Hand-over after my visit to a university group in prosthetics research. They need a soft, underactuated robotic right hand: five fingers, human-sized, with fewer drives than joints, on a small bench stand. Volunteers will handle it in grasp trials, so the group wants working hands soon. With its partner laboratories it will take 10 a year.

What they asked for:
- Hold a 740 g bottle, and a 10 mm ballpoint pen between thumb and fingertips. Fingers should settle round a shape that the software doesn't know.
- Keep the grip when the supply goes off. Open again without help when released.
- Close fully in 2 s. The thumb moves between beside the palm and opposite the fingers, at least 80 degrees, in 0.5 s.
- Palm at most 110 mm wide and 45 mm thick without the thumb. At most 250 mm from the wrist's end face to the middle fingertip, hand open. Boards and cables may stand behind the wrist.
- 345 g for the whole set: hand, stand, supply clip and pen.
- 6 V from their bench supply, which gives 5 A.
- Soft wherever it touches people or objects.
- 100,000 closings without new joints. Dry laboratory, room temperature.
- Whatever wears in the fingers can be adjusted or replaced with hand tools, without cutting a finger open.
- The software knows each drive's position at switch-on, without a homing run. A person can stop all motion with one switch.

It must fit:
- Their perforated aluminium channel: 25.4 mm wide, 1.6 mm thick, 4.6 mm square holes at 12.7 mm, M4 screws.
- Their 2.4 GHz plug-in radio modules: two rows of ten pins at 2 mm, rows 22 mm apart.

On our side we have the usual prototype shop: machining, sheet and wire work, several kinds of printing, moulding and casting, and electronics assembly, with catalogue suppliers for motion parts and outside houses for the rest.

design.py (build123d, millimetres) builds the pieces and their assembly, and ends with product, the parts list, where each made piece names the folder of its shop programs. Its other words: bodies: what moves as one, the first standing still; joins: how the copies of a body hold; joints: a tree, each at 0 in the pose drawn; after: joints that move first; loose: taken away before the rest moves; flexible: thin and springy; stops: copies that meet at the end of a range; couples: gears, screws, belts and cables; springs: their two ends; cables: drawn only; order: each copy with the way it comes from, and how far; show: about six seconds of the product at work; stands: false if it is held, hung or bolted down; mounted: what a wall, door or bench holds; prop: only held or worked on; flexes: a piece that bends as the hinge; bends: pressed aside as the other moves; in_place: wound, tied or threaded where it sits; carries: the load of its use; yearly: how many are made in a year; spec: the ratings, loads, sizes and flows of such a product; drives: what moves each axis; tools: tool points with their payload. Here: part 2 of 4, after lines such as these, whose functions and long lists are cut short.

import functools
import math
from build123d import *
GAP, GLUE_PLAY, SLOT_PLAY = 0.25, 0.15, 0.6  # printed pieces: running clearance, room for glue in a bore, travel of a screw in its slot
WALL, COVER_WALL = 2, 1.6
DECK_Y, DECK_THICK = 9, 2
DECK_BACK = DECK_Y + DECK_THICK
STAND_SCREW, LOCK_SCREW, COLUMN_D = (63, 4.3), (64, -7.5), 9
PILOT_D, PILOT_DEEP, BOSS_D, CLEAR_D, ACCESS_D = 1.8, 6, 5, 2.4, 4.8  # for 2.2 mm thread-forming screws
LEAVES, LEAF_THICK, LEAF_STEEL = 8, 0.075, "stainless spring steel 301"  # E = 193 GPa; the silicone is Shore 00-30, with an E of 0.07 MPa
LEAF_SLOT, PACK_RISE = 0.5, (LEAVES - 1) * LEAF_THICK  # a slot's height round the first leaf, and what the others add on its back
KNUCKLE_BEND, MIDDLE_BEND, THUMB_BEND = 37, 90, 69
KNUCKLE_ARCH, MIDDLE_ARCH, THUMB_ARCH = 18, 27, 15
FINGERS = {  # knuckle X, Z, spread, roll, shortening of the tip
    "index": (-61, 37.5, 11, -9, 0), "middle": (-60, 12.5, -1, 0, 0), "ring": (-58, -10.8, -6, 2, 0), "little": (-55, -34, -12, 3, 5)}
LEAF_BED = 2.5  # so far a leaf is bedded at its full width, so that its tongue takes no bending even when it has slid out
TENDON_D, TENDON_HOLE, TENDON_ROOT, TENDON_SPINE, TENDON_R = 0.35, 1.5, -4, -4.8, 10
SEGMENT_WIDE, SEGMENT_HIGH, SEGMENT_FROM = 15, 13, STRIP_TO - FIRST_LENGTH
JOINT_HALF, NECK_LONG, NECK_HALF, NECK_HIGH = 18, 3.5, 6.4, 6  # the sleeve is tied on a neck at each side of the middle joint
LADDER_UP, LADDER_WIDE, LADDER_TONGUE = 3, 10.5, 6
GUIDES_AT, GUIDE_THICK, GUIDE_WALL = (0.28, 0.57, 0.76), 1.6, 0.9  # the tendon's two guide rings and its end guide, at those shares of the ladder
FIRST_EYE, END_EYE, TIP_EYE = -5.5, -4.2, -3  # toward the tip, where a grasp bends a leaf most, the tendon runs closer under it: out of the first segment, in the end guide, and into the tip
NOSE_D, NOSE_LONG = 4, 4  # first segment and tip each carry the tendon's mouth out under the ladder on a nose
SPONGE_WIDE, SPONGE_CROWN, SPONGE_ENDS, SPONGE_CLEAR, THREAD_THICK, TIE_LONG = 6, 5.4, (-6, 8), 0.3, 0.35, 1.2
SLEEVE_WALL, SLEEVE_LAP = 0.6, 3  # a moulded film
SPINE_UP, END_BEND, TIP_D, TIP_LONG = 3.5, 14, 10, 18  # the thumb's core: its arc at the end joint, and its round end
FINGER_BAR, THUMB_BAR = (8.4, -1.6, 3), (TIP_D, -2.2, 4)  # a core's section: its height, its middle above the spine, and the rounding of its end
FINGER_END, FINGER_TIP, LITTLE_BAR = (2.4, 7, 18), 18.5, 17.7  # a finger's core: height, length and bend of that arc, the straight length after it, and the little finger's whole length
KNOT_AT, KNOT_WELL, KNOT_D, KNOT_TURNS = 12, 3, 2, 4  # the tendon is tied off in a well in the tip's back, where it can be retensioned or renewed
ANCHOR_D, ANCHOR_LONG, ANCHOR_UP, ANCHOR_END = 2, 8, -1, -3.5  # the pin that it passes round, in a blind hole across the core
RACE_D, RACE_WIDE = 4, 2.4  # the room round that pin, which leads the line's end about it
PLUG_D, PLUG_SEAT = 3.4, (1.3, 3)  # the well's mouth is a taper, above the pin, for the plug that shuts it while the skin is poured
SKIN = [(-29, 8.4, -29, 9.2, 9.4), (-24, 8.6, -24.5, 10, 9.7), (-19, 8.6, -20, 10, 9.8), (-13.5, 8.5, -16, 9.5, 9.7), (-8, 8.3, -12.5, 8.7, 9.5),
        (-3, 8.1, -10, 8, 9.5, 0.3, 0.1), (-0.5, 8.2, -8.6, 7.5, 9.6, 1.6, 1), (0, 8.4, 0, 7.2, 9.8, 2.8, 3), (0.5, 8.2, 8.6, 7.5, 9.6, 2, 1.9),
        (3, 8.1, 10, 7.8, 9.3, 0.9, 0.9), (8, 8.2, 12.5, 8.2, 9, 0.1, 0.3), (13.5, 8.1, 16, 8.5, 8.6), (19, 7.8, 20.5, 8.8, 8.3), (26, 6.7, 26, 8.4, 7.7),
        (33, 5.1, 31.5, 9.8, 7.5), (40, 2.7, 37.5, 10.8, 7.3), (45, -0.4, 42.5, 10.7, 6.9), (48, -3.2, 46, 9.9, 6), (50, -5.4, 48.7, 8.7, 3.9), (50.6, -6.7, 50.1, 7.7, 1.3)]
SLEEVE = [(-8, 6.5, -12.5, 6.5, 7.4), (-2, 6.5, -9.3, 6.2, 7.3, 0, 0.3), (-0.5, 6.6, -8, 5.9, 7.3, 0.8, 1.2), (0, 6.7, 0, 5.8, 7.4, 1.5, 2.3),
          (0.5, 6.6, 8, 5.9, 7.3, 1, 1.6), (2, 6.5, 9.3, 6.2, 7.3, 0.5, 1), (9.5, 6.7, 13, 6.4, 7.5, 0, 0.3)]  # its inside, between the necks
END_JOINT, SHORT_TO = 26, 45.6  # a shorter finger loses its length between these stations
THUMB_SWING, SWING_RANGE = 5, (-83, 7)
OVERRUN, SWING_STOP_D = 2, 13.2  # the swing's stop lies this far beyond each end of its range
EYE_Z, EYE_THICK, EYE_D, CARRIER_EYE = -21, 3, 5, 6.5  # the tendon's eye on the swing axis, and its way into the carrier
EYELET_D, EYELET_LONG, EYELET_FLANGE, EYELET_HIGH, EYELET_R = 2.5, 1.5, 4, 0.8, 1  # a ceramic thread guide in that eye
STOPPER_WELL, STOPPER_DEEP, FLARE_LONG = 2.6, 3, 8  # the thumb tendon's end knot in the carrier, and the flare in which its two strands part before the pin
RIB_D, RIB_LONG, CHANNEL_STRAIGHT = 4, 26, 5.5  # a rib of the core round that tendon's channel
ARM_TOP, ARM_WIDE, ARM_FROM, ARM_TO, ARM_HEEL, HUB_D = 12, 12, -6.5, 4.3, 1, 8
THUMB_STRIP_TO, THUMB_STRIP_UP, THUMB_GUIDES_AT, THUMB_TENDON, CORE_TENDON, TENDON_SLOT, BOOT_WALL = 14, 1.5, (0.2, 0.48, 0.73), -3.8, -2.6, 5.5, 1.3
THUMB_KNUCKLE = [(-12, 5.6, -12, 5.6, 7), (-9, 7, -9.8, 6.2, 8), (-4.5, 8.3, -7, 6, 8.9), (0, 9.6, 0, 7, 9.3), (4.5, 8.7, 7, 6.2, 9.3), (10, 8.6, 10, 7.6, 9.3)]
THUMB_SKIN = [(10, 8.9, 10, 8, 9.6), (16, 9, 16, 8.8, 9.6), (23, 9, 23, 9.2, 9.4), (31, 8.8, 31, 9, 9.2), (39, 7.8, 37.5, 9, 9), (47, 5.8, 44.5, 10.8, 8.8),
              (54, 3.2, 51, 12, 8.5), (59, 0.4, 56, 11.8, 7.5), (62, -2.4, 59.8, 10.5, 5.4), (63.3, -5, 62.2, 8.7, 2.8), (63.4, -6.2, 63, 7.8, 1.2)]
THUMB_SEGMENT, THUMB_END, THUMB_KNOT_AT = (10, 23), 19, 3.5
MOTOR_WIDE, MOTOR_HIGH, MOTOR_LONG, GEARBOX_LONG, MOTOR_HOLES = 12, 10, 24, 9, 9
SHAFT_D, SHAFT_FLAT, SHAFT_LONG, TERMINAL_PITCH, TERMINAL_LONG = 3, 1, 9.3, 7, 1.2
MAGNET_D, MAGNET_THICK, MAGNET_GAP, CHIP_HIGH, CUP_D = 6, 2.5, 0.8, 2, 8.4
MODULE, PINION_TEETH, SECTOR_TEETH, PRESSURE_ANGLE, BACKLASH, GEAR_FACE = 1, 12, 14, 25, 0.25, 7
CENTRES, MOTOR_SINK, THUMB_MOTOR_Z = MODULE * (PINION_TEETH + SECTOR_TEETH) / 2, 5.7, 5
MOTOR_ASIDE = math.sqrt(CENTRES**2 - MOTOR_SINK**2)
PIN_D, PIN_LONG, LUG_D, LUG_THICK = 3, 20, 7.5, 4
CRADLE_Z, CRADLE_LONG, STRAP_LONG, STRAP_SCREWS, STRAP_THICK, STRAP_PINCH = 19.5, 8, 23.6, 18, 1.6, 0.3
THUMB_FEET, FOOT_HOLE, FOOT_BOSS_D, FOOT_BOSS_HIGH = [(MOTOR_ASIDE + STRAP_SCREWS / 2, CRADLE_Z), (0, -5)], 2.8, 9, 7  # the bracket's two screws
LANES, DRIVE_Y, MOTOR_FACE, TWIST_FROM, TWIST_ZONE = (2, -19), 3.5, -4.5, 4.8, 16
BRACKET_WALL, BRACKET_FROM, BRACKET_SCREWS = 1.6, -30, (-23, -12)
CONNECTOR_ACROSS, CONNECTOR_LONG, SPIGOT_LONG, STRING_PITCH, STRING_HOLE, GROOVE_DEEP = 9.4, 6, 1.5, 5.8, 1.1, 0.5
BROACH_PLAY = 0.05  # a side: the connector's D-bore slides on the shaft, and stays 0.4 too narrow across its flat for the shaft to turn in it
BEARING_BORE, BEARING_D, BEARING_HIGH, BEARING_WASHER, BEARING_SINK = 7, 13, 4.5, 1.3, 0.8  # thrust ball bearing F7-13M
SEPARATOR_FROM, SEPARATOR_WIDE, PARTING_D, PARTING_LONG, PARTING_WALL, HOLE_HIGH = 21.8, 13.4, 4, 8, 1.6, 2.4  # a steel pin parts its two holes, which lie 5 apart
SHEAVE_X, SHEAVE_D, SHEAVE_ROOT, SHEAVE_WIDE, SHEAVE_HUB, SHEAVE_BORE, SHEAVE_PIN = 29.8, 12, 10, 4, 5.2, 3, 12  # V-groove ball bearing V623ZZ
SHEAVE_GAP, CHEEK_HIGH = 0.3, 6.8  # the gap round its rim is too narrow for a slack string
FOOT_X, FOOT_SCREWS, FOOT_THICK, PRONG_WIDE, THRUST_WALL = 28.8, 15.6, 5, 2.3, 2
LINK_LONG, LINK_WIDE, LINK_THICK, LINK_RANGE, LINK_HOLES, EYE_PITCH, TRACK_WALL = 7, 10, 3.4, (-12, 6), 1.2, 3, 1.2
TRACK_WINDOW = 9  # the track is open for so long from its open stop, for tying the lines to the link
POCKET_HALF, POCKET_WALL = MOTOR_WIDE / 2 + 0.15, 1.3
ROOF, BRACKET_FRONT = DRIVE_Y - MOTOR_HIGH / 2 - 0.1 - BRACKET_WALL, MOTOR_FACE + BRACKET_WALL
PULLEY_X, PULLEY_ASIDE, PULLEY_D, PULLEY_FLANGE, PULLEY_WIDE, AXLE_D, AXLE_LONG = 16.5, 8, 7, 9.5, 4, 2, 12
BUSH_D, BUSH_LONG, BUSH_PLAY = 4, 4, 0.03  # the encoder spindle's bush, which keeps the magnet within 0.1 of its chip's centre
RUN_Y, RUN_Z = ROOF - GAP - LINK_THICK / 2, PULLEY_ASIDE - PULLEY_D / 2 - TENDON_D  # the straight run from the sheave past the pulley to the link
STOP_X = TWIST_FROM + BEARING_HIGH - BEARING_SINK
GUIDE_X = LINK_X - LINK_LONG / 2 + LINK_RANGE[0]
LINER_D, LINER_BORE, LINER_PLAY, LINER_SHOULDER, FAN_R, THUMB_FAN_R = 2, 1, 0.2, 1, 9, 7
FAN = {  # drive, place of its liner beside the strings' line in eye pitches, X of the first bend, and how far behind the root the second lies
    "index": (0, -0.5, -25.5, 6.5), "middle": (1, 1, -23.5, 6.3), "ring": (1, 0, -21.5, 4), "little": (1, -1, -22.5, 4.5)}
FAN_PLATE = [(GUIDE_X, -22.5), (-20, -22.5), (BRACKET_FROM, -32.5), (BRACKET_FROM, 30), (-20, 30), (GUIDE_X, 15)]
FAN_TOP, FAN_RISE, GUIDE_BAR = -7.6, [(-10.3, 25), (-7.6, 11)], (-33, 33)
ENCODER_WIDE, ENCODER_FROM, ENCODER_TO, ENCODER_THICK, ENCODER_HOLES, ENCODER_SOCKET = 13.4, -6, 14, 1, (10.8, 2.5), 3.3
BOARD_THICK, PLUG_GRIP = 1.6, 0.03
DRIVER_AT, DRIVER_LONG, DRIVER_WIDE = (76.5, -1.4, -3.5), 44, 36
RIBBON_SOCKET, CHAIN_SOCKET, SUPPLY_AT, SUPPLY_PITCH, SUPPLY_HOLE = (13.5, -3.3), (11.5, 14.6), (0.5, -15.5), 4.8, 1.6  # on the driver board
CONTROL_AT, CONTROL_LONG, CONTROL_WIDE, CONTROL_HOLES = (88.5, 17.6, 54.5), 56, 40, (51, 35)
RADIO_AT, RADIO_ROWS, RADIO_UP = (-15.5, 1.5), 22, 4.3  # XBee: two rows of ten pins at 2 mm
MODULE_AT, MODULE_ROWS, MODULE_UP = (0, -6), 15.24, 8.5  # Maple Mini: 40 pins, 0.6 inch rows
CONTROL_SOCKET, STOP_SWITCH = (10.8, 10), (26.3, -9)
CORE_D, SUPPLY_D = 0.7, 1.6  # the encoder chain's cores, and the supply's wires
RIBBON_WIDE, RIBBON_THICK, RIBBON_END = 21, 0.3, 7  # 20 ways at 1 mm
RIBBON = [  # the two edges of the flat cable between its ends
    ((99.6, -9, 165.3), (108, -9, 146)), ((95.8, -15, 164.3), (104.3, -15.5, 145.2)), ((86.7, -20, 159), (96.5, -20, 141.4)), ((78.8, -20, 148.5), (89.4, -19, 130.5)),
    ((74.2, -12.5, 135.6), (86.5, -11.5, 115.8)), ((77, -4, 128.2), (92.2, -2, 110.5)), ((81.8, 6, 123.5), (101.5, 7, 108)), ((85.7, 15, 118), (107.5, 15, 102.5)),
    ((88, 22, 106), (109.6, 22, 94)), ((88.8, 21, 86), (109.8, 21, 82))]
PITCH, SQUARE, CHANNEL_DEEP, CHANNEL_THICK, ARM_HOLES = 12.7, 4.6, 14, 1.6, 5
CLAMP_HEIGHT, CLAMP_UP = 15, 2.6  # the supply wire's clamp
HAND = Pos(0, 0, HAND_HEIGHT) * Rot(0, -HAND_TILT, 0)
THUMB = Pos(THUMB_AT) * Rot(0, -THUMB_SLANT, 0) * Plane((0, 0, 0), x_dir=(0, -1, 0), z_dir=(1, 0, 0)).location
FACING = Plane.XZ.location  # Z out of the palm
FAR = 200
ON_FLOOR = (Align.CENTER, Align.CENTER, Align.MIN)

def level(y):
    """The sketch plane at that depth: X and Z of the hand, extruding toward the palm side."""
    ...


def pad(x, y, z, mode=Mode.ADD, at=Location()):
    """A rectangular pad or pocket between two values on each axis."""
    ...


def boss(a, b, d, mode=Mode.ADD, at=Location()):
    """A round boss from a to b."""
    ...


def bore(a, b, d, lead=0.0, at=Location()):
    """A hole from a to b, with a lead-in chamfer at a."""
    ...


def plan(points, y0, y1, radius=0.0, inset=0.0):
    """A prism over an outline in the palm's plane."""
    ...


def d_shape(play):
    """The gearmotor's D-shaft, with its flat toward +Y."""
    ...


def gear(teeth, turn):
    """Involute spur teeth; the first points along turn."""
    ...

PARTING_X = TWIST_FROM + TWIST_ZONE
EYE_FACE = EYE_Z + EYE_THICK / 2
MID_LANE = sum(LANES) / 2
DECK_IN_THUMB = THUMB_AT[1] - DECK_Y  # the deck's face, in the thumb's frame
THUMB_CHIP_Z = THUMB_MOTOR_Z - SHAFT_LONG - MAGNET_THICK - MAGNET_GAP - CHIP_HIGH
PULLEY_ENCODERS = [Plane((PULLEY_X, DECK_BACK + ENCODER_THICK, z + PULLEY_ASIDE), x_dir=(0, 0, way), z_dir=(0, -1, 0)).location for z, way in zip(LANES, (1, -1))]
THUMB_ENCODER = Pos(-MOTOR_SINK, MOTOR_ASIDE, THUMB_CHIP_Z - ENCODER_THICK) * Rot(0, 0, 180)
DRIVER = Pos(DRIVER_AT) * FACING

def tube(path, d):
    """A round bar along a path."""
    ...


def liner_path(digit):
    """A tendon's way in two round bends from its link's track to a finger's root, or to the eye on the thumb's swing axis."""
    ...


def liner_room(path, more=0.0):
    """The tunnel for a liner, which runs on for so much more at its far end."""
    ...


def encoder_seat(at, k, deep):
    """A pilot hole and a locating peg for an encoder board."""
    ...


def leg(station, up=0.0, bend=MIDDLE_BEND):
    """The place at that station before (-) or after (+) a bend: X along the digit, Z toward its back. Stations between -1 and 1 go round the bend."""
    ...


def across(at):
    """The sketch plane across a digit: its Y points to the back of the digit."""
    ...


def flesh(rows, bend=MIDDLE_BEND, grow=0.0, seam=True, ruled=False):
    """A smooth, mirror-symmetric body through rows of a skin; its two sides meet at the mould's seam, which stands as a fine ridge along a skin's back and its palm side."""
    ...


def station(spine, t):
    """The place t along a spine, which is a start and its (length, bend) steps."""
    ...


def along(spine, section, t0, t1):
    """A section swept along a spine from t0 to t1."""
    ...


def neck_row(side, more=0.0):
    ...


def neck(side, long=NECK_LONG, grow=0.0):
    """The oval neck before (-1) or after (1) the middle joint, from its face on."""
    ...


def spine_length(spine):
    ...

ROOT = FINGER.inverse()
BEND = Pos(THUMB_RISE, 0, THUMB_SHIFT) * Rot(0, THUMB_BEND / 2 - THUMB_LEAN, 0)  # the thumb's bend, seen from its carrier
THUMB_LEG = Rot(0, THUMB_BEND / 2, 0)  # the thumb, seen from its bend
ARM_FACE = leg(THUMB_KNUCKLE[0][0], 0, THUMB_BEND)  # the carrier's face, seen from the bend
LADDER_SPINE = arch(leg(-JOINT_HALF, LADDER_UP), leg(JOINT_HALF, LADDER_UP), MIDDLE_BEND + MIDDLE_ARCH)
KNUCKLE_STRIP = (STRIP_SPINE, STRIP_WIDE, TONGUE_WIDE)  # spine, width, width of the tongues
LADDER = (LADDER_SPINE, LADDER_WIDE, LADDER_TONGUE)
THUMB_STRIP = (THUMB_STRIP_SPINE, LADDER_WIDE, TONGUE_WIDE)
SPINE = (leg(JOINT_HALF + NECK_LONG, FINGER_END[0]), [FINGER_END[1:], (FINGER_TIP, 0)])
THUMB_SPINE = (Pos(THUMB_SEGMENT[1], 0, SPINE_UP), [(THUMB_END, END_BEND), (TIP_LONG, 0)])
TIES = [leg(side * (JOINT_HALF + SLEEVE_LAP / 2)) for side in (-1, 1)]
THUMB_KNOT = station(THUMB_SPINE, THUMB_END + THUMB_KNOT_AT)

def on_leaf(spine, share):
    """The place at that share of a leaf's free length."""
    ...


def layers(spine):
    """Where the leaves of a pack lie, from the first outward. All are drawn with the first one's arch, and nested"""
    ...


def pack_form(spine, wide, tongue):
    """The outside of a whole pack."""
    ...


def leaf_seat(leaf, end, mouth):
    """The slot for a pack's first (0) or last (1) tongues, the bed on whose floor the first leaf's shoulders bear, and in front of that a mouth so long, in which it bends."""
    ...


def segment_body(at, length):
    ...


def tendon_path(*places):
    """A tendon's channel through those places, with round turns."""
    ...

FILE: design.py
def tendon_way(path, mouths=(0,)):
    """Cuts the channel, with a flared mouth at each of those ends."""
    add(tube(path, TENDON_HOLE), mode=Mode.SUBTRACT)
    for end in mouths:
        add(Solid.make_cone(TENDON_HOLE / 2 + 0.5, TENDON_HOLE / 2 - 0.2, 1.4, Plane(path @ end, z_dir=(path % end) * (0.5 - end)).offset(-0.2)), mode=Mode.SUBTRACT)


def tendon_nose(side, eye):
    """It stands on the neck before (-1) or after (1) the middle joint, and shortens the tendon's free way under the ladder's end span, which a grasp would else buckle."""
    boss((0, 0, 0), (-side * NOSE_LONG, 0, 0), NOSE_D, at=leg(side * JOINT_HALF, LADDER_UP + eye))


def first_path():
    return tendon_path(leg(SEGMENT_FROM, TENDON_ROOT), leg(SEGMENT_FROM + 3, TENDON_ROOT), *(leg(x - JOINT_HALF, LADDER_UP + FIRST_EYE) for x in (-3, NOSE_LONG)))


def knot_place(short):
    return station(SPINE, FINGER_END[1] + KNOT_AT - short)


def tip_path(short):
    return tendon_path(*(leg(JOINT_HALF + x, LADDER_UP + TIP_EYE) for x in (-NOSE_LONG, LEAF_BED)), knot_place(short) * Pos(0, 0, ANCHOR_UP))


def thumb_path():
    return tendon_path(*(Pos(THUMB_SEGMENT[0] + x, 0, CORE_TENDON) for x in (0, CHANNEL_STRAIGHT)), THUMB_KNOT * Pos(0, 0, ANCHOR_UP))


def first_segment_form():
    with BuildPart() as form:
        add(segment_body(leg(SEGMENT_FROM), -JOINT_HALF - NECK_LONG - SEGMENT_FROM))
        add(neck(-1))
    return form.part


def make_first_segment():
    with BuildPart() as segment:
        add(first_segment_form())
        tendon_nose(-1, FIRST_EYE)
        add([ROOT * leaf_seat(KNUCKLE_STRIP, 1, 1), leaf_seat(LADDER, 0, 1)], mode=Mode.SUBTRACT)
        tendon_way(first_path(), (0, 1))
    return segment.part


def skin_rows(short):
    """The skin's rows for a finger whose tip is so much shorter."""
    less = lambda s: s - short * min(max(s - END_JOINT, 0) / (SHORT_TO - END_JOINT), 1)
    return [(less(back), up, less(front), *rest) for back, up, front, *rest in SKIN]


def tip_form(spine, bar, long):
    """A core's round end. It has no nail, so that the soft skin closes over it."""
    with BuildSketch() as section:
        with Locations((0, bar[1])):
            Ellipse(TIP_D / 2, bar[0] / 2)
    with BuildPart() as form:
        add(along(spine, section.sketch, 0, long))
        fillet(form.faces().sort_by_distance(station(spine, long + TIP_D).position)[0].edges(), bar[2])
    return form.part


def knot_plug(at):
    """A loose taper plug, which seats in the well's mouth above the anchor pin: it keeps the silicone out of well and channel, and forms the skin's hole."""
    with BuildPart() as plug:
        with BuildSketch(Plane(at * FACING)):
            Polygon((0, PLUG_SEAT[0]), (KNOT_WELL / 2, PLUG_SEAT[0]), (PLUG_D / 2, PLUG_SEAT[1]), (PLUG_D / 2, TIP_D), (0, TIP_D), align=None)
        revolve(axis=Axis(Plane(at).origin, Plane(at).z_dir))
    return plug.part


def knot_well(at):
    """The well under the plug, and the room round the anchor pin."""
    with BuildPart() as well:
        boss((0, 0, ANCHOR_UP), (0, 0, PLUG_SEAT[0]), KNOT_WELL, at=at)
        boss((0, -RACE_WIDE / 2, ANCHOR_UP), (0, RACE_WIDE / 2, ANCHOR_UP), RACE_D, at=at)
    return well.part


def anchor_place(at):
    """The anchor pin's inner end; Z runs along it."""
    return at * Pos(0, ANCHOR_END, ANCHOR_UP) * Rot(-90, 0, 0)


def knot_seat(at):
    """The well, and across it the hole in which the anchor pin is glued; pin and glue seal that hole."""
    add([knot_well(at), knot_plug(at)], mode=Mode.SUBTRACT)
    bore((0, 0, 0), (0, 0, TIP_D), ANCHOR_D + GLUE_PLAY, at=anchor_place(at))
    add(anchor_place(at) * Pos(0, 0, ANCHOR_LONG - 0.5) * Solid.make_cone(ANCHOR_D / 2, ANCHOR_D / 2 + 1.5, 1.5), mode=Mode.SUBTRACT)


@functools.cache
def finger_tip_form(short):
    with BuildPart() as form:
        add(neck(1))
        add(tip_form(SPINE, FINGER_BAR, LITTLE_BAR if short else spine_length(SPINE)))
    return form.part


def finger_tip(short):
    with BuildPart() as tip:
        add(finger_tip_form(short))
        tendon_nose(1, TIP_EYE)
        add(leaf_seat(LADDER, 1, 1), mode=Mode.SUBTRACT)
        tendon_way(tip_path(short))
        knot_seat(knot_place(short))
    return tip.part


def make_finger_tip():
    return finger_tip(0)


def make_little_tip():
    return finger_tip(FINGERS["little"][4])


def make_sponge():
    """It is glued to the wiped back of the ladder's last leaf between the outer guides, bridges the middle one, and holds the sleeve out while the skin is poured."""
    flat = lambda at: Plane.XZ.to_local_coords(at.position)
    (first, middle, last), clear = GUIDES_AT, (GUIDE_THICK / 2 + SPONGE_CLEAR) / LADDER_SPINE[1][1][0]
    with BuildPart() as sponge:
        with BuildSketch(Plane.XZ):
            with BuildLine():
                bed = ThreePointArc(*(flat(layers(LADDER_SPINE)[-1] * on_leaf(LADDER_SPINE, share) * Pos(0, 0, LEAF_THICK / 2)) for share in (first + clear, middle, last - clear)))
                back = [flat(leg(x, SPONGE_CROWN)) for x in (SPONGE_ENDS[1], 1, 0, -1, SPONGE_ENDS[0])]
                Polyline(bed @ 1, *back[:2])
                ThreePointArc(*back[1:4])
                Polyline(*back[3:], bed @ 0)
            make_face()
            with Locations(Location(flat(on_leaf(LADDER_SPINE, middle) * Pos(0, 0, PACK_RISE)), (0.5 - middle) * (MIDDLE_BEND + MIDDLE_ARCH))):
                Rectangle(GUIDE_THICK + 2 * SPONGE_CLEAR, LEAF_SLOT + 2 * (GUIDE_WALL + SPONGE_CLEAR), mode=Mode.SUBTRACT)
        extrude(amount=SPONGE_WIDE / 2, both=True)
    return sponge.part


def sleeve_form(grow=SLEEVE_WALL, lap=SLEEVE_LAP):
    """The sleeve's outside; its inside, if not grown."""
    return flesh([neck_row(-1, lap), neck_row(-1), *SLEEVE, neck_row(1), neck_row(1, lap)], grow=grow, seam=False, ruled=True)


def make_finger_sleeve():
    with BuildPart() as film:
        add(sleeve_form())
        add(sleeve_form(0, NECK_LONG), mode=Mode.SUBTRACT)
    return film.part


def tie_form(grow=SLEEVE_WALL + THREAD_THICK):
    return (leg(JOINT_HALF + TIE_LONG / 2)).inverse() * neck(1, TIE_LONG, grow)


def make_tie():
    """Three turns of thread round the sleeve."""
    with BuildPart() as tie:
        add(tie_form())
        add(tie_form(SLEEVE_WALL), mode=Mode.SUBTRACT)
    return tie.part


def knot_coil(z, count):
    """A knot's turns round its standing part, from that height up."""
    with BuildPart() as coil:
        with Locations(*((0, 0, z + k * TENDON_D * 2) for k in range(count))):
            Torus(KNOT_D / 2 - TENDON_D, TENDON_D * 1.3)
    return coil.part


def make_knot():
    """A finger tendon's end: a noose round the anchor pin, and its knot, which is tied outside and drawn down into the well."""
    top = ANCHOR_D / 2 + TENDON_D
    with BuildPart() as knot:
        with BuildSketch(Plane.XZ):
            Circle(top)
            Circle(ANCHOR_D / 2, mode=Mode.SUBTRACT)
        extrude(amount=TIE_LONG / 2, both=True)
        add(knot_coil(top + 2 * TENDON_D, KNOT_TURNS))
        boss((0, 0, top - TENDON_D / 2), (0, 0, top + 2 * TENDON_D * KNOT_TURNS), KNOT_D / 2)
    return knot.part


def make_thumb_knot():
    """The thumb tendon's end: a stopper knot, which bears on the floor of its well in the carrier."""
    with BuildPart() as knot:
        add(knot_coil(TENDON_D * 1.3, 3))
        boss((0, 0, 0), (0, 0, 8 * TENDON_D), KNOT_D / 2)
    return knot.part


@functools.cache
def finger_insert(short):
    """The outside of all that stands in the mould when a finger's skin is poured; knuckle and root are glued on afterwards."""
    with BuildPart() as insert:
        add([first_segment_form(), sleeve_form(), finger_tip_form(short), knot_plug(knot_place(short))])
        add([at * tie_form() for at in TIES])
    return insert.part


def finger_skin(short):
    with BuildPart() as skin:
        add(flesh(skin_rows(short)))
        add(finger_insert(short), mode=Mode.SUBTRACT)
    return skin.part


def make_finger_skin():
    return finger_skin(0)


def make_little_skin():
    return finger_skin(FINGERS["little"][4])


@functools.cache
def thumb_core_form():
    with BuildPart() as form:
        add(segment_body(Pos(THUMB_SEGMENT[0], 0, 0), THUMB_SEGMENT[1] - THUMB_SEGMENT[0]))
        add(tip_form(THUMB_SPINE, THUMB_BAR, THUMB_END + TIP_LONG - 1))
        boss((-RIB_LONG, 0, 0), (-FLARE_LONG / 2, 0, 0), RIB_D, at=thumb_turn())
    return form.part


def thumb_turn():
    """At the thumb's anchor pin, round which its tendon runs free: X is the way in which the channel arrives."""
    path = thumb_path()
    return Plane(path @ 1, x_dir=path % 1, z_dir=(path % 1).cross(Vector(0, 1, 0))).location


def thumb_flare():
    """The channel widens toward the pin, so that the strand going and the strand coming meet it without a kink."""
    return Solid.make_cone(TENDON_HOLE / 2 - 0.1, (ANCHOR_D + STRING_HOLE) / 2 - 0.2, FLARE_LONG, across(thumb_turn() * Pos(-FLARE_LONG, 0, 0)))


def make_thumb_core():
    with BuildPart() as core:
        add(thumb_core_form())
        add(THUMB_LEG.inverse() * leaf_seat(THUMB_STRIP, 1, THUMB_STRIP_TO - THUMB_SEGMENT[0] + 1), mode=Mode.SUBTRACT)
        tendon_way(thumb_path())
        add(thumb_flare(), mode=Mode.SUBTRACT)
        knot_seat(THUMB_KNOT)
    return core.part


@functools.cache
def thumb_insert():
    """The outside of all that stands in the mould when the thumb's skin is poured."""
    with BuildPart() as insert:
        add([thumb_core_form(), knot_plug(THUMB_KNOT)])
    return insert.part


def make_thumb_skin():
    with BuildPart() as skin:
        add(flesh(THUMB_SKIN, 0))
        add(thumb_insert(), mode=Mode.SUBTRACT)
    return skin.part


ARM_EYE = (ARM_FACE * Pos(0, 0, THUMB_TENDON)).position  # where the tendon leaves the carrier


def boot_room():
    """The hollow of the thumb's knuckle, and the slot along its palm side, in which the guides' eyes stand."""
    (back, up, front, down, half), last = THUMB_KNUCKLE[0], THUMB_KNUCKLE[-1]
    rows = [(back + BOOT_WALL, up + 0.4, front + BOOT_WALL, down + 0.3, half + 0.3), *THUMB_KNUCKLE[1:-1], (last[0] + 1, last[1], last[2] + 1, *last[3:])]
    with BuildPart() as room:
        add(flesh(rows, THUMB_BEND, -BOOT_WALL))
        with BuildSketch(Plane.XZ):
            start, end, roof = back - 1, last[0] - BOOT_WALL, THUMB_TENDON + TENDON_HOLE
            corners = (start, roof), (0, roof), (end, roof), (end, -last[4]), (start, -last[4])
            Polygon(*(Plane.XZ.to_local_coords(leg(x, z, THUMB_BEND).position) for x, z in corners), align=None)
        extrude(amount=TENDON_SLOT / 2, both=True)
    return room.part


def make_thumb_knuckle():
    """The soft boot over the thumb's joint; its floor is poured round the pack of strips."""
    with BuildPart() as knuckle:
        add(flesh(THUMB_KNUCKLE, THUMB_BEND))
        add(boot_room(), mode=Mode.SUBTRACT)
        add(pack_form(*THUMB_STRIP), mode=Mode.SUBTRACT)
    return knuckle.part


# ================================================================ Thumb swing
MESH = math.degrees(math.atan2(MOTOR_ASIDE, -MOTOR_SINK))  # the way from the swing axis to the motor


def carrier_path():
    """The tendon's round way through the carrier, in line with the eye."""
    start, eye = Vector(CARRIER_EYE, 0, ARM_FROM), Vector(0, 0, EYE_FACE)
    lead, end = (start - eye).normalized(), (BEND * Pos(ARM_EYE)).position
    arc = Edge.make_tangent_arc(start, lead, end)
    return Wire([Edge.make_line(start - lead, start), arc, Edge.make_line(end, end + (arc % 1) / 2)])


DEAD_END = BEND * ARM_FACE * Pos(-2.5, 0, THUMB_TENDON)  # the thumb's tendon is doubled: it makes half a turn round the anchor pin, comes back, and ends in a side hole here
STOPPER = DEAD_END * Pos(0, STOPPER_DEEP - ARM_WIDE / 2, 0) * FACING


def make_thumb_carrier():
    """The hub with its gear, and the arm that carries the thumb."""
    with BuildPart() as carrier:
        with BuildSketch(Plane.XY.offset(ARM_FROM)):
            Circle(HUB_D / 2)
            with Locations((ARM_HEEL, 0)):
                Rectangle(2 * ARM_TOP, ARM_WIDE, align=(Align.MIN, Align.CENTER))
        extrude(amount=ARM_TO - ARM_FROM)
        split(bisect_by=across(BEND * ARM_FACE), keep=Keep.BOTTOM)
        extrude(gear(SECTOR_TEETH, MESH - THUMB_SWING), amount=GEAR_FACE / 2, both=True)
        bore((0, 0, ARM_FROM), (0, 0, ARM_TO), PIN_D + 0.2, 0.3)
        add(BEND * leaf_seat(THUMB_STRIP, 0, 1), mode=Mode.SUBTRACT)
        tendon_way(carrier_path(), ())
        bore((0, -ARM_WIDE / 2, 0), (0, 0, 0), STRING_HOLE, at=DEAD_END)
        bore((0, 0, STOPPER_DEEP), (0, 0, 0), STOPPER_WELL, at=STOPPER)
    return carrier.part


def make_thumb_pinion():
    """On the gearmotor's D-shaft; its hub carries the encoder's magnet."""
    end = THUMB_MOTOR_Z - SHAFT_LONG - MAGNET_THICK
    with BuildPart() as pinion:
        extrude(gear(PINION_TEETH, MESH + 180 + 180 / PINION_TEETH), amount=GEAR_FACE / 2, both=True)
        boss((0, 0, 0), (0, 0, end), CUP_D)
        extrude(Rot(0, 0, -90) * d_shape(0.05), amount=GEAR_FACE, both=True, mode=Mode.SUBTRACT)
        bore((0, 0, end), (0, 0, end + MAGNET_THICK), MAGNET_D + GLUE_PLAY)
    return pinion.part


MOTOR_SEAT = -MOTOR_SINK - MOTOR_HIGH / 2
STRAP_SEAT = -MOTOR_SINK + MOTOR_HIGH / 2 - 2

def make_thumb_bracket():
    """Lugs for the swing pin, the swing's stop, the gearmotor's cradle and the encoder's post"""
    floor, y0, y1 = DECK_IN_THUMB, MOTOR_ASIDE - MOTOR_WIDE / 2, MOTOR_ASIDE + MOTOR_WIDE / 2
    z0, z1 = ARM_FROM - GAP - LUG_THICK, THUMB_MOTOR_Z + MOTOR_LONG
    with BuildPart() as bracket:
        pad((floor, floor + WALL), (-LUG_D / 2, LUG_D / 2), (z0, CRADLE_Z))
        pad((floor, floor + WALL), (0, y1), (THUMB_CHIP_Z + 3, CRADLE_Z))
        for z in (z0, ARM_TO + GAP):
            with BuildSketch(Plane.XY.offset(z)):
                Circle(LUG_D / 2)
                Rectangle(-floor, LUG_D, align=(Align.MAX, Align.CENTER))
            extrude(amount=LUG_THICK)
        # The stop: a sector beside the gear, which one heel of the carrier's arm meets at each end of the swing
        with BuildSketch(Plane.XY.offset(ARM_FROM - GAP - 1.5)):
            Circle(SWING_STOP_D / 2)
            for a in (SWING_RANGE[0] - OVERRUN, SWING_RANGE[1] + OVERRUN):
                with Locations(Rot(0, 0, a) * Pos(ARM_HEEL, 0)):
                    Rectangle(SWING_STOP_D, 2 * SWING_STOP_D, align=(Align.MIN, Align.CENTER), mode=Mode.SUBTRACT)
        extrude(amount=1.5 + GAP - ARM_FROM - GEAR_FACE / 2 - 0.5)
        bore((0, 0, ARM_FROM - GAP), (0, 0, 0), HUB_D + 2 * GAP)
        bore((0, 0, z0), (0, 0, z0 + PIN_LONG), PIN_D + GLUE_PLAY, 0.3)
        # Cradle: a bed with a lip at each end, two cheeks at the gearbox, and two for the strap, which is drawn down onto the motor
        pad((floor, -MOTOR_SINK - 1.5), (LUG_D / 2, y1 + 1.7), (THUMB_MOTOR_Z, ARM_TO + GAP + LUG_THICK))
        pad((floor, MOTOR_SEAT + 1.2), (MOTOR_ASIDE - 3, MOTOR_ASIDE + 3), (THUMB_MOTOR_Z - 1.1, z1 + 1.2))
        with BuildSketch(Plane.YZ.offset(floor)):
            with Locations((MOTOR_ASIDE, CRADLE_Z)):
                RectangleRounded(STRAP_LONG, CRADLE_LONG, 2)
        extrude(amount=STRAP_SEAT - STRAP_PINCH - floor)
        pad((MOTOR_SEAT, 0), (y0 - 0.1, y1 + 0.1), (THUMB_MOTOR_Z - 0.1, z1 + 0.1), Mode.SUBTRACT)
        for side in (1, -1):
            bore((STRAP_SEAT, y := MOTOR_ASIDE + side * STRAP_SCREWS / 2, CRADLE_Z), (floor, y, CRADLE_Z), PILOT_D)
        boss((floor, *THUMB_FEET[1]), (floor + FOOT_BOSS_HIGH, *THUMB_FEET[1]), FOOT_BOSS_D)
        bore((floor, *THUMB_FEET[1]), (floor + PILOT_DEEP, *THUMB_FEET[1]), PILOT_D)
        pad((7.3, ENCODER_TO), (-ENCODER_WIDE / 2, ENCODER_WIDE / 2), (ENCODER_THICK, ENCODER_THICK + 6), at=THUMB_ENCODER)
        encoder_seat(THUMB_ENCODER, 2, 6)
        bore((*ENCODER_HOLES, ENCODER_THICK), (*ENCODER_HOLES, ENCODER_THICK + PILOT_DEEP + 0.6), BOSS_D + 4 * GAP, at=THUMB.inverse() * PULLEY_ENCODERS[0])  # clears a boss of the deck
    return bracket.part


def make_motor_strap():
    top = MOTOR_HIGH / 2
    with BuildPart() as strap:
        with BuildSketch(Plane.YZ.offset(STRAP_SEAT + MOTOR_SINK)):
            RectangleRounded(STRAP_LONG, CRADLE_LONG, 2)
        extrude(amount=WALL)
        pad((top - 1, top + STRAP_THICK), (-6.5, 6.5), (-CRADLE_LONG / 2, CRADLE_LONG / 2))
        extrude(Rot(0, 0, 90) * can_outline(), amount=CRADLE_LONG, both=True, mode=Mode.SUBTRACT)
        for side in (1, -1):
            bore((0, side * STRAP_SCREWS / 2, 0), (2 * top, side * STRAP_SCREWS / 2, 0), CLEAR_D)
    return strap.part


# ================================================================ String drives; X, Y and Z as in the hand, Z = 0 on the lane
LIP = ROOF - LINK_THICK - 2 * GAP
TRACK_X, TRACK_HALF = (GUIDE_X, STOP_X - 2 * GAP), LINK_WIDE / 2 + GAP
PRONG_TO = SEPARATOR_WIDE / 2 + PRONG_WIDE
ARM_Y = RUN_Y + PULLEY_WIDE / 2 + GAP
CUP_Y = DECK_BACK - CHIP_HIGH - MAGNET_GAP
CUP_LONG = 6


def link_track():
    """A link's track: a channel, whose web ties its two walls together where they stand beyond the roof, and a rail as far as the thrust bearing.
    The separator's prong is the other rail."""
    half = TRACK_HALF
    with BuildPart() as track:
        pad(TRACK_X, (LIP - TRACK_WALL, ROOF), (RUN_Z - half - 2 * TRACK_WALL, RUN_Z + half + TRACK_WALL))
        pad(TRACK_X, (LIP, ROOF), (RUN_Z - half, RUN_Z + half), Mode.SUBTRACT)
        with BuildSketch(level(LIP)):
            with Locations((GUIDE_X + TRACK_WINDOW / 2, RUN_Z)):
                RectangleRounded(TRACK_WINDOW, 2 * (half - TRACK_WALL), 1)
        extrude(amount=TRACK_WALL, mode=Mode.SUBTRACT)
        pad((BRACKET_FRONT, TWIST_FROM - 2 * GAP), (ROOF, ROOF + TRACK_WALL), (RUN_Z - half - TRACK_WALL, RUN_Z - half + TRACK_WALL))
        pad((GUIDE_X, BRACKET_FRONT), (ROOF, ROOF + BRACKET_WALL), (0, RUN_Z + half + TRACK_WALL))
    return track.part


def make_motor_bracket():
    """Pockets for both gearmotors, on its roof the links' tracks, and the plate through which the tendons fan out."""
    track, under, (high, low) = link_track(), ROOF + BRACKET_WALL, FAN_RISE
    with BuildPart() as fan:
        with BuildSketch(Plane.YZ):
            Polygon((under, -FAR), (under, FAR), (high[0], FAR), high, low, (FAN_TOP, -FAR), align=None)
        extrude(amount=BRACKET_FROM, dir=(1, 0, 0))
        add(plan(FAN_PLATE, -FAR, FAR), mode=Mode.INTERSECT)
    with BuildPart() as bracket:
        pad((BRACKET_FROM, BRACKET_FRONT), (DECK_Y - FOOT_THICK, DECK_Y), LANES)
        for z in LANES:
            pad((BRACKET_FROM, BRACKET_FRONT), (ROOF, DECK_Y), (z - POCKET_HALF - POCKET_WALL, z + POCKET_HALF + POCKET_WALL))
            pad((BRACKET_FRONT - 4, BRACKET_FRONT), (ROOF, DECK_Y), (z - PRONG_TO, z + PRONG_TO))
            pad((BRACKET_FROM, MOTOR_FACE), (under, DECK_Y), (z - POCKET_HALF, z + POCKET_HALF), Mode.SUBTRACT)
            bore((MOTOR_FACE, DRIVE_Y, z), (BRACKET_FRONT, DRIVE_Y, z), 4.2, 0.3)
            for side in (1, -1):
                bore((MOTOR_FACE, DRIVE_Y, z + side * MOTOR_HOLES / 2), (BRACKET_FRONT, DRIVE_Y, z + side * MOTOR_HOLES / 2), 1.8)
            add(Pos(0, 0, z) * track)
        pad(TRACK_X, (LIP - TRACK_WALL, ROOF), (LANES[1] + RUN_Z + TRACK_HALF, LANES[0] + RUN_Z - TRACK_HALF))  # a bar between the tracks backs their walls
        add(fan.part)
        for digit in (*FAN, "thumb"):
            path = liner_path(digit)
            add(liner_room(path), mode=Mode.SUBTRACT)
            bore(path @ 0 + Vector(LINER_SHOULDER, 0, 0), path @ 0, TENDON_HOLE - 0.2)
        mouth = EYE_FACE - EYE_THICK - 1  # a funnel leads the thumb's liner in from the frame's fin
        bore((0, 0, mouth), (0, 0, mouth - 0.5), LINER_D + LINER_PLAY, 0.5, THUMB)
        for x in BRACKET_SCREWS:
            bore((x, DECK_Y, MID_LANE), (x, DECK_Y - FOOT_THICK, MID_LANE), PILOT_D)
    return bracket.part


def make_connector():
    """The octagonal string anchor. One line is looped through both holes and lies in the ring groove behind them, clear of the shaft. Its D-bore goes
    right through and is broached, so that it floats on the gearmotor's shaft and bears on the thrust bearing: the shaft gives torque only."""
    top, web = CONNECTOR_LONG + SPIGOT_LONG, STRING_PITCH - STRING_HOLE
    with BuildPart() as connector:
        with BuildSketch():
            RegularPolygon(CONNECTOR_ACROSS / 2, 8, major_radius=False, rotation=22.5)
            with GridLocations(STRING_PITCH, 1, 2, 1):
                Circle(STRING_HOLE / 2, mode=Mode.SUBTRACT)
        extrude(amount=CONNECTOR_LONG)
        with BuildSketch(Plane.XY.offset(CONNECTOR_LONG)):
            Circle((BEARING_BORE - GLUE_PLAY) / 2)
            with GridLocations(2 * STRING_PITCH, 1, 2, 1):
                SlotCenterToCenter(STRING_PITCH, STRING_HOLE, mode=Mode.SUBTRACT)
        extrude(amount=SPIGOT_LONG)
        chamfer(connector.faces().sort_by(Axis.Z)[-1].edges(), 0.3)
        with BuildSketch():
            Circle((STRING_PITCH + STRING_HOLE) / 2 + 0.2)
            Circle(web / 2 - 0.05, mode=Mode.SUBTRACT)
        extrude(amount=GROOVE_DEEP, mode=Mode.SUBTRACT)
        extrude(d_shape(BROACH_PLAY), amount=top, mode=Mode.SUBTRACT)
        chamfer(connector.faces().group_by(Axis.Z)[0].sort_by(SortBy.AREA)[0].inner_wires()[0].edges(), 0.3)
    return connector.part


# The sheave that turns the strings back: X along the hand, Y from the twisting axis toward the straight run, Z along its pin
SHEAVE_R, SHEAVE_WAY = (SHEAVE_ROOT + TENDON_D) / 2, Vector(0, RUN_Y - DRIVE_Y, RUN_Z).normalized()
SHEAVE = Plane(Vector(SHEAVE_X, DRIVE_Y, 0) + SHEAVE_WAY * SHEAVE_R, x_dir=(1, 0, 0), z_dir=Vector(1, 0, 0).cross(SHEAVE_WAY)).location


def make_separator():
    """Two string holes with a steel pin between them, the tunnel in which a sheave turns the strings back, feet, and two prongs that bear its load onto
    the motor bracket. One prong carries the encoder pulley; the wall between them takes the thrust bearing, and is the link's stop."""
    x0, x1, half, wall = SEPARATOR_FROM, SHEAVE_X + CHEEK_HIGH / 2, SEPARATOR_WIDE / 2, STOP_X + BEARING_SINK + THRUST_WALL
    rim, slot, end, cheek = SHEAVE_D / 2 + SHEAVE_GAP, SHEAVE_WIDE / 2 + SHEAVE_GAP, SHEAVE_PIN / 2, CHEEK_HIGH / 2
    with BuildPart() as separator:
        # The block, the sheave's cheeks on it, and a keeper behind the sheave
        pad((x0, x1), (ARM_Y, DECK_Y), (-half, half))
        pad((-cheek, cheek), (-cheek, FAR), (-end - 1, FAR), Mode.SUBTRACT, SHEAVE)
        pad((x0 - SHEAVE_X, cheek), (-cheek, cheek), (-end - 1, end), at=SHEAVE)
        pad((0, rim + TRACK_WALL), (0, cheek), (-slot - WALL, SHEAVE_WIDE / 2), at=SHEAVE)
        with BuildSketch(level(DECK_Y)):
            with Locations((FOOT_X, 0)):
                SlotCenterToCenter(FOOT_SCREWS, BOSS_D, rotation=90)
        extrude(amount=FOOT_THICK)
        with BuildSketch(level(CUP_Y - CUP_LONG - GAP)):
            Polygon((BRACKET_FRONT, half), (SHEAVE_X - cheek, half), (x0 + 2, PRONG_TO), (BRACKET_FRONT, PRONG_TO), align=None)
            mirror(about=Plane.XZ)
            with Locations((PULLEY_X, PULLEY_ASIDE)):
                Circle(BUSH_D / 2 + 1.5)
        extrude(amount=CUP_Y - CUP_LONG - GAP - ARM_Y)
        for side in (1, -1):
            pad((BRACKET_FRONT, wall), (ARM_Y, DECK_Y), (side * half, side * PRONG_TO))
        pad((STOP_X, wall), (LIP, DECK_Y), (-PRONG_TO, PRONG_TO))
        bore((STOP_X, DRIVE_Y, 0), (STOP_X + BEARING_SINK, DRIVE_Y, 0), BEARING_D + GLUE_PLAY)
        bore((STOP_X, DRIVE_Y, 0), (wall, DRIVE_Y, 0), BEARING_BORE + 0.4)
        pad((STOP_X, wall), (LIP, RUN_Y + 1.2), (RUN_Z - 1.2, RUN_Z + 1.2), Mode.SUBTRACT)
        bore((PULLEY_X, ARM_Y, PULLEY_ASIDE), (PULLEY_X, DECK_Y, PULLEY_ASIDE), CLEAR_D)
        bore((PULLEY_X, ARM_Y, PULLEY_ASIDE), (PULLEY_X, ARM_Y + BUSH_LONG, PULLEY_ASIDE), BUSH_D + GLUE_PLAY, 0.2)
        boss((PARTING_X, DECK_Y, 0), (PARTING_X, DECK_Y - PARTING_LONG - PARTING_WALL, 0), PARTING_D + 2 * PARTING_WALL)  # the parting pin's nose
        # The sheave's pocket is open to the palm side, and two bosses locate its inner ring
        with BuildSketch(Plane(SHEAVE)):
            with Locations((0, rim)):
                SlotCenterToCenter(2 * rim, 2 * rim, rotation=90)
        extrude(amount=slot, both=True, mode=Mode.SUBTRACT)
        for side in (1, -1):
            boss((0, 0, side * (SHEAVE_WIDE + GLUE_PLAY) / 2), (0, 0, side * slot), SHEAVE_HUB - 0.2, at=SHEAVE)
        bore((0, 0, end), (0, 0, -end), SHEAVE_BORE + GLUE_PLAY, 0.3, SHEAVE)
        # The strings' way past the parting pin to the sheave
        with BuildSketch(level(DRIVE_Y)):
            hole = PARTING_D / 2 + STRING_HOLE
            Polygon((wall + 1, 0), (wall + 1, half / 2 + 1), (x0, half / 2 + 1), (x0, hole), (SHEAVE_X, PARTING_D / 2), (SHEAVE_X, 0), align=None)
            mirror(about=Plane.XZ)
        extrude(amount=HOLE_HIGH / 2, both=True, mode=Mode.SUBTRACT)
        bore((PARTING_X, DECK_Y, 0), (PARTING_X, DECK_Y - PARTING_LONG, 0), PARTING_D + GLUE_PLAY, 0.3)
        for side in (1, -1):
            bore((FOOT_X, DECK_Y, side * FOOT_SCREWS / 2), (FOOT_X, DECK_Y - FOOT_THICK, side * FOOT_SCREWS / 2), PILOT_D)
    return separator.part


def make_link():
    """A web between two runners, with a hole for the strings and three eyes for tendons."""
    with BuildPart() as link:
        Box(LINK_LONG, LINK_THICK, LINK_WIDE)
        chamfer(link.edges().filter_by(Axis.Y), 0.4)
        for side in (1, -1):
            pad((-LINK_LONG, LINK_LONG), (side * (LINK_THICK / 2 - GROOVE_DEEP), side * LINK_THICK), (1 - LINK_WIDE / 2, LINK_WIDE / 2 - 1), Mode.SUBTRACT)
        for x, z in ((LINK_HOLES, 0), *((-LINK_HOLES, EYE_PITCH * k) for k in (-1, 0, 1))):
            bore((x, -LINK_THICK, z), (x, LINK_THICK, z), STRING_HOLE + 0.1)
    return link.part


def make_pulley():
    r, rim, w = PULLEY_D / 2, PULLEY_FLANGE / 2, PULLEY_WIDE / 2
    with BuildPart() as pulley:
        with BuildSketch(Plane.XZ):
            Polygon((0, -w), (rim, -w), (rim, 0.9 - w), (r, 1.2 - w), (r, w - 1.2), (rim, w - 0.9), (rim, w), (0, w), align=None)
        revolve(axis=Axis.Z)
        bore((0, 0, -w), (0, 0, w), AXLE_D + GLUE_PLAY, 0.3)
    return pulley.part


def make_magnet_cup():
    with BuildPart() as cup:
        Cylinder(CUP_D / 2, CUP_LONG, align=ON_FLOOR)
        bore((0, 0, CUP_LONG), (0, 0, 0), AXLE_D + GLUE_PLAY, 0.3)
        bore((0, 0, 0), (0, 0, MAGNET_THICK), MAGNET_D + GLUE_PLAY)
    return cup.part


# ================================================================ Boards
def make_encoder_board():
    u, v = ENCODER_HOLES
    with BuildPart() as board:
        with BuildSketch():
            with Locations(((ENCODER_FROM + ENCODER_TO) / 2, 0)):
                Rectangle(ENCODER_TO - ENCODER_FROM, ENCODER_WIDE)
            with Locations((u, v), (u, -v)):
                Circle(CLEAR_D / 2, mode=Mode.SUBTRACT)
        extrude(amount=ENCODER_THICK)
    return board.part


NOTCH_AT, LOCK_HOLE = ((x - DRIVER_AT[0], z - DRIVER_AT[2]) for x, z in (STAND_SCREW, LOCK_SCREW))
NOTCH_WIDE = COLUMN_D + 1


def make_driver_board():
    with BuildPart() as board:
        with BuildSketch():
            Rectangle(DRIVER_LONG, DRIVER_WIDE)
            with Locations(NOTCH_AT):  # round the collar's column
                Circle(NOTCH_WIDE / 2, mode=Mode.SUBTRACT)
                Rectangle(DRIVER_LONG, NOTCH_WIDE, align=(Align.MAX, Align.CENTER), mode=Mode.SUBTRACT)
            with Locations(LOCK_HOLE):
                Circle(CLEAR_D / 2, mode=Mode.SUBTRACT)
            with Locations(SUPPLY_AT), GridLocations(SUPPLY_PITCH, 1, 2, 1):
                Circle(SUPPLY_HOLE / 2, mode=Mode.SUBTRACT)
        extrude(amount=BOARD_THICK)
    return board.part


def make_control_board():
    with BuildPart() as board:
        with BuildSketch():
            Rectangle(CONTROL_LONG, CONTROL_WIDE)
            with GridLocations(*CONTROL_HOLES, 2, 2):
                Circle(1.6, mode=Mode.SUBTRACT)
        extrude(amount=BOARD_THICK)
    return board.part


# ================================================================ Bought pieces
def can_outline():
    with BuildSketch() as outline:
        Circle(MOTOR_WIDE / 2)
        Rectangle(MOTOR_WIDE, MOTOR_HIGH, mode=Mode.INTERSECT)
    return outline.sketch


def make_gearmotor():
    """The shaft leaves the faceplate along +Z."""
    with BuildPart() as motor:
        for z0, z1 in ((0, -1.2), (-4.2, -5), (0.8 - GEARBOX_LONG, -GEARBOX_LONG)):
            pad((-MOTOR_WIDE / 2, MOTOR_WIDE / 2), (-MOTOR_HIGH / 2, MOTOR_HIGH / 2), (z0, z1))
        with Locations((0, 0, -GEARBOX_LONG)):
            with Locations((4.5, 3.6), (-4.5, -3.6)):
                Cylinder(1.1, GEARBOX_LONG, align=ON_FLOOR)
            with Locations((0, 0), (-1.6, 1.8), (1.6, -1.8)):
                Cylinder(2.7, GEARBOX_LONG, align=ON_FLOOR)
            with GridLocations(MOTOR_HOLES, 1, 2, 1):
                Cylinder(1.4, GEARBOX_LONG, align=ON_FLOOR)
        extrude(Pos(0, 0, -MOTOR_LONG) * can_outline(), amount=MOTOR_LONG - GEARBOX_LONG)
        boss((0, 0, 0), (0, 0, 0.7), 4)
        bore((0, 0, 0.7), (0, 0, -4), SHAFT_D + 0.06)
        for side in (1, -1):
            bore((side * MOTOR_HOLES / 2, 0, 0), (side * MOTOR_HOLES / 2, 0, -2.5), 1.6)
            pad((side * TERMINAL_PITCH / 2 - 0.2, side * TERMINAL_PITCH / 2 + 0.2), (-0.8, 0.8), (-MOTOR_LONG - TERMINAL_LONG, -MOTOR_LONG))
    return motor.part


def make_motor_shaft():
    with BuildPart() as shaft:
        boss((0, 0, -3.9), (0, 0, 1.2), SHAFT_D)
        extrude(d_shape(0), amount=SHAFT_LONG)
    return shaft.part


def make_liner(path):
    """PTFE tube, cut to length and pushed into its tunnel. It lies between a shoulder of the motor bracket and a finger's root, or the thumb's eyelet."""
    with BuildPart() as liner:
        with BuildSketch(Plane(path @ 0, z_dir=path % 0)):
            Circle(LINER_D / 2)
            Circle(LINER_BORE / 2, mode=Mode.SUBTRACT)
        sweep(path=path)
    return liner.part


def make_eyelet():
    """A flanged ceramic thread guide; its flange lies on Z = 0."""
    with BuildPart() as eyelet:
        boss((0, 0, -EYELET_LONG), (0, 0, 0), EYELET_D)
        boss((0, 0, 0), (0, 0, EYELET_HIGH), EYELET_FLANGE)
        bore((0, 0, -EYELET_LONG), (0, 0, EYELET_HIGH), LINER_BORE)
        fillet(eyelet.faces().sort_by(Axis.Z)[-1].inner_wires()[0].edges(), EYELET_R)
    return eyelet.part


def make_sheave():
    """The outer ring of a V-groove ball bearing."""
    bore_r, root, rim, w = SHEAVE_HUB / 2 + 0.1, SHEAVE_ROOT / 2, SHEAVE_D / 2, SHEAVE_WIDE / 2
    with BuildPart() as sheave:
        with BuildSketch(Plane.XZ):
            Polygon((bore_r, -w), (rim, -w), (rim, 0.5 - w), (root, -0.4), (root, 0.4), (rim, w - 0.5), (rim, w), (bore_r, w), align=None)
        revolve(axis=Axis.Z)
    return sheave.part


def make_pin(d, length):
    with BuildPart() as pin:
        Cylinder(d / 2, length, align=ON_FLOOR)
        chamfer(pin.edges().filter_by(GeomType.CIRCLE), 0.1 * d if d < MAGNET_D else 0.2)
    return pin.part


def make_ring(outer, inner, z0, z1):
    with BuildPart() as ring:
        boss((0, 0, z0), (0, 0, z1), outer)
        bore((0, 0, z0), (0, 0, z1), inner)
    return ring.part


def make_screw(d, length, head, high, key=0.0, point=0.0):
    """A socket screw if key is given, else a pan head with a cross recess."""
    with BuildPart() as screw:
        boss((0, 0, 0), (0, 0, point - length), d)
        if point:
            add(Solid.make_cone(0.2, d / 2, point, Plane((0, 0, -length))))
        Cylinder(head / 2, high, align=ON_FLOOR)
        fillet(screw.edges().sort_by(Axis.Z)[-1], high * (0.1 if key else 0.5))
        with BuildSketch(Plane.XY.offset(high)):
            if key:
                RegularPolygon(key / 2, 6, major_radius=False)
            else:
                Rectangle(0.55 * head, 0.13 * head)
                Rectangle(0.13 * head, 0.55 * head)
        extrude(amount=-0.55 * high, mode=Mode.SUBTRACT)
    return screw.part


def make_nut():
    with BuildPart() as nut:
        with BuildSketch():
            RegularPolygon(3.5, 6, major_radius=False)
            Circle(2, mode=Mode.SUBTRACT)
        extrude(amount=3.2)
    return nut.part


def make_channel(x0, x1, angle=False):
    """Along X, its web's face on Z = 0 and its flanges toward -Z; the outer rows have a hole at X = 0. An angle has one flange only."""
    marks = [k * PITCH for k in range(-20, 20)]
    holes = lambda shift: [x + shift for x in marks if x0 + SQUARE / 2 + 1 < x + shift < x1 - SQUARE / 2 - 1]
    with BuildPart() as channel:
        with BuildSketch(Plane.YZ.offset(x0)) as section:
            Rectangle(2 * PITCH, CHANNEL_DEEP, align=(Align.CENTER, Align.MAX))
            fillet(section.vertices().group_by(Axis.Y)[-1], CHANNEL_THICK)
            with Locations((0, -CHANNEL_THICK)):
                Rectangle(2 * (PITCH - CHANNEL_THICK), CHANNEL_DEEP, align=(Align.CENTER, Align.MAX), mode=Mode.SUBTRACT)
            if angle:
                with Locations((0, -CHANNEL_THICK)):
                    Rectangle(PITCH, CHANNEL_DEEP, align=(Align.MIN, Align.MAX), mode=Mode.SUBTRACT)
        extrude(amount=x1 - x0)
        with BuildSketch():
            with Locations(*((x, side * PITCH / 2) for x in holes(0) for side in (1, -1)), *((x, 0) for x in holes(PITCH / 2))):
                Rectangle(SQUARE, SQUARE)
            with Locations(*((x, side * (PITCH - 2.9)) for x in holes(PITCH / 2)[3::5] for side in (1, -1))):  # cutting marks
                Rectangle(1.8, 1.8, rotation=45)
        extrude(amount=-CHANNEL_THICK, mode=Mode.SUBTRACT)
        with BuildSketch(Plane.XZ):
            with Locations(*((x, -CHANNEL_DEEP / 2 - 0.6) for x in holes(0))):
                Rectangle(SQUARE, SQUARE)
        extrude(amount=2 * PITCH, both=True, mode=Mode.SUBTRACT)
    return channel.part


def make_socket(wide, y0, y1, high, mouth):
    """A socket that stands on Z = 0, with the room for its plug."""
    with BuildPart() as socket:
        pad((-wide / 2, wide / 2), (y0, y1), (0, high))
        pad([x - math.copysign(PLUG_GRIP / 2, x) for x in mouth[0]], *mouth[1:], Mode.SUBTRACT)
    return socket.part


def make_ribbon_socket():
    """The flat cable's socket, with the bar of its latch across the mouth."""
    with BuildPart() as socket:
        add(make_socket(25.9, 0.8, -5, 2.6, RIBBON_PLUG))
        pad((-11.8, 11.8), (-1.6, -5), (2.6, 3))
    return socket.part


def make_block(x, y, z):
    with BuildPart() as block:
        pad(x, y, z)
    return block.part


# Plugs, in their sockets' frames
RIBBON_PLUG = ((-RIBBON_WIDE / 2, RIBBON_WIDE / 2), (-1.5, -1.5 - RIBBON_END), (1, 1 + RIBBON_THICK))
CHAIN_PLUG = ((-3.3, 3.3), (1, -6), (0.6, 2.4))  # JST SH, 6 ways
MOTOR_PLUG = ((-2.9, 2.9), (-0.2, 3.6), (1.6, 8.6))  # JST PH, 2 ways


def on_board(board, spot, turn=0.0, thick=BOARD_THICK, reverse=False):
    return board * Pos(*spot, 0 if reverse else thick) * Rot(0, 0, turn) * Rot(0, 180 * reverse, 0)


CONTROL = Pos(CONTROL_AT) * FACING
RIBBON_SOCKETS = [on_board(HAND * DRIVER, RIBBON_SOCKET, 90), on_board(CONTROL, CONTROL_SOCKET, 180, reverse=True)]


def make_ribbon():
    """The flat cable, folded twice on its way from the wrist down the post."""
    (x0, x1), (_, y), (z, _) = RIBBON_PLUG
    ends = [[(at * Pos(x, y - lead, z + RIBBON_THICK / 2)).position for lead in (0, 1.5)] for at, sides in zip(RIBBON_SOCKETS, ((x1, x0), (x0, x1))) for x in sides]
    edges = [[ends[k][0], *(Vector(row[k]) for row in RIBBON), ends[2 + k][0]] for k in (0, 1)]
    steps = [0]
    for i in range(len(RIBBON) + 1):
        steps.append(steps[-1] + sum((e[i + 1] - e[i]).length for e in edges) / 2)
    rails = [Edge.make_spline(e, [(ends[k][1] - ends[k][0]).normalized(), (ends[2 + k][0] - ends[2 + k][1]).normalized()], parameters=steps, scale=False) for k, e in enumerate(edges)]
    with BuildPart() as ribbon:
        thicken(Face.make_surface_from_curves(*rails).offset(RIBBON_THICK / 2), amount=-RIBBON_THICK)
    return ribbon.part


def make_radio():
    """XBee module on its two socket strips."""
    with BuildPart() as radio:
        with BuildSketch(Plane.XY.offset(RADIO_UP)):
            Polygon((-11, -12.2), (10.5, -12.2), (16.6, -4.5), (16.6, 4.5), (10.5, 12.2), (-11, 12.2), align=None)
        extrude(amount=1)
        pad((-9, 7), (-8.5, 8.5), (RADIO_UP - 2, RADIO_UP))
        with GridLocations(1, RADIO_ROWS, 1, 2):
            Box(20, 2, RADIO_UP, align=ON_FLOOR)
        with Locations((0, 0, RADIO_UP + 1)):
            with GridLocations(2, RADIO_ROWS, 10, 2):
                Cylinder(0.55, 0.7, align=ON_FLOOR)
    return radio.part


def make_antenna():
    with BuildPart() as antenna:
        with Locations((12.5, 1, RADIO_UP + 1)):
            Box(7, 7, 2, align=ON_FLOOR)
            Cylinder(2, 2.5, align=ON_FLOOR)
    return antenna.part


def make_controller():
    """Maple Mini, soldered on two pin strips with its parts toward the control board, so that its bare back takes the tape"""
    with BuildPart() as controller:
        pad((-25.6, 25.6), (-9, 9), (MODULE_UP, MODULE_UP + BOARD_THICK))
        with GridLocations(1, MODULE_ROWS, 1, 2):
            Box(50.8, 2.5, MODULE_UP, align=ON_FLOOR)
        pad((-3.5, 3.5), (-3.5, 3.5), (MODULE_UP - 1.4, MODULE_UP))
        pad((-25.6, -17), (-3.8, 3.8), (MODULE_UP - 3.9, MODULE_UP))
    return controller.part


def make_clip():
    """A crocodile clip in its boot, jaws up."""
    with BuildPart() as clip:
        with BuildSketch(Plane.XZ):
            with BuildLine():
                Spline((4.6, 0), (5.6, -8), (6.3, -20), (5, -31), (2.4, -39))
                Polyline((2.4, -39), (0, -39), (0, 0), (4.6, 0))
            make_face()
        revolve(axis=Axis.Z)
        with BuildSketch(Plane.XZ):
            Polygon((-3, 0), (3, 0), (1, 4), (-1, 4), align=None)
        extrude(amount=1.5, both=True)
    return clip.part


def make_wire_clamp():
    with BuildPart() as clamp:
        Box(12, 12, 1.2, align=ON_FLOOR)
        Box(6, 5, CLAMP_UP + 2, align=ON_FLOOR)
        bore((-3, 0, CLAMP_UP), (3, 0, CLAMP_UP), SUPPLY_D)
    return clamp.part
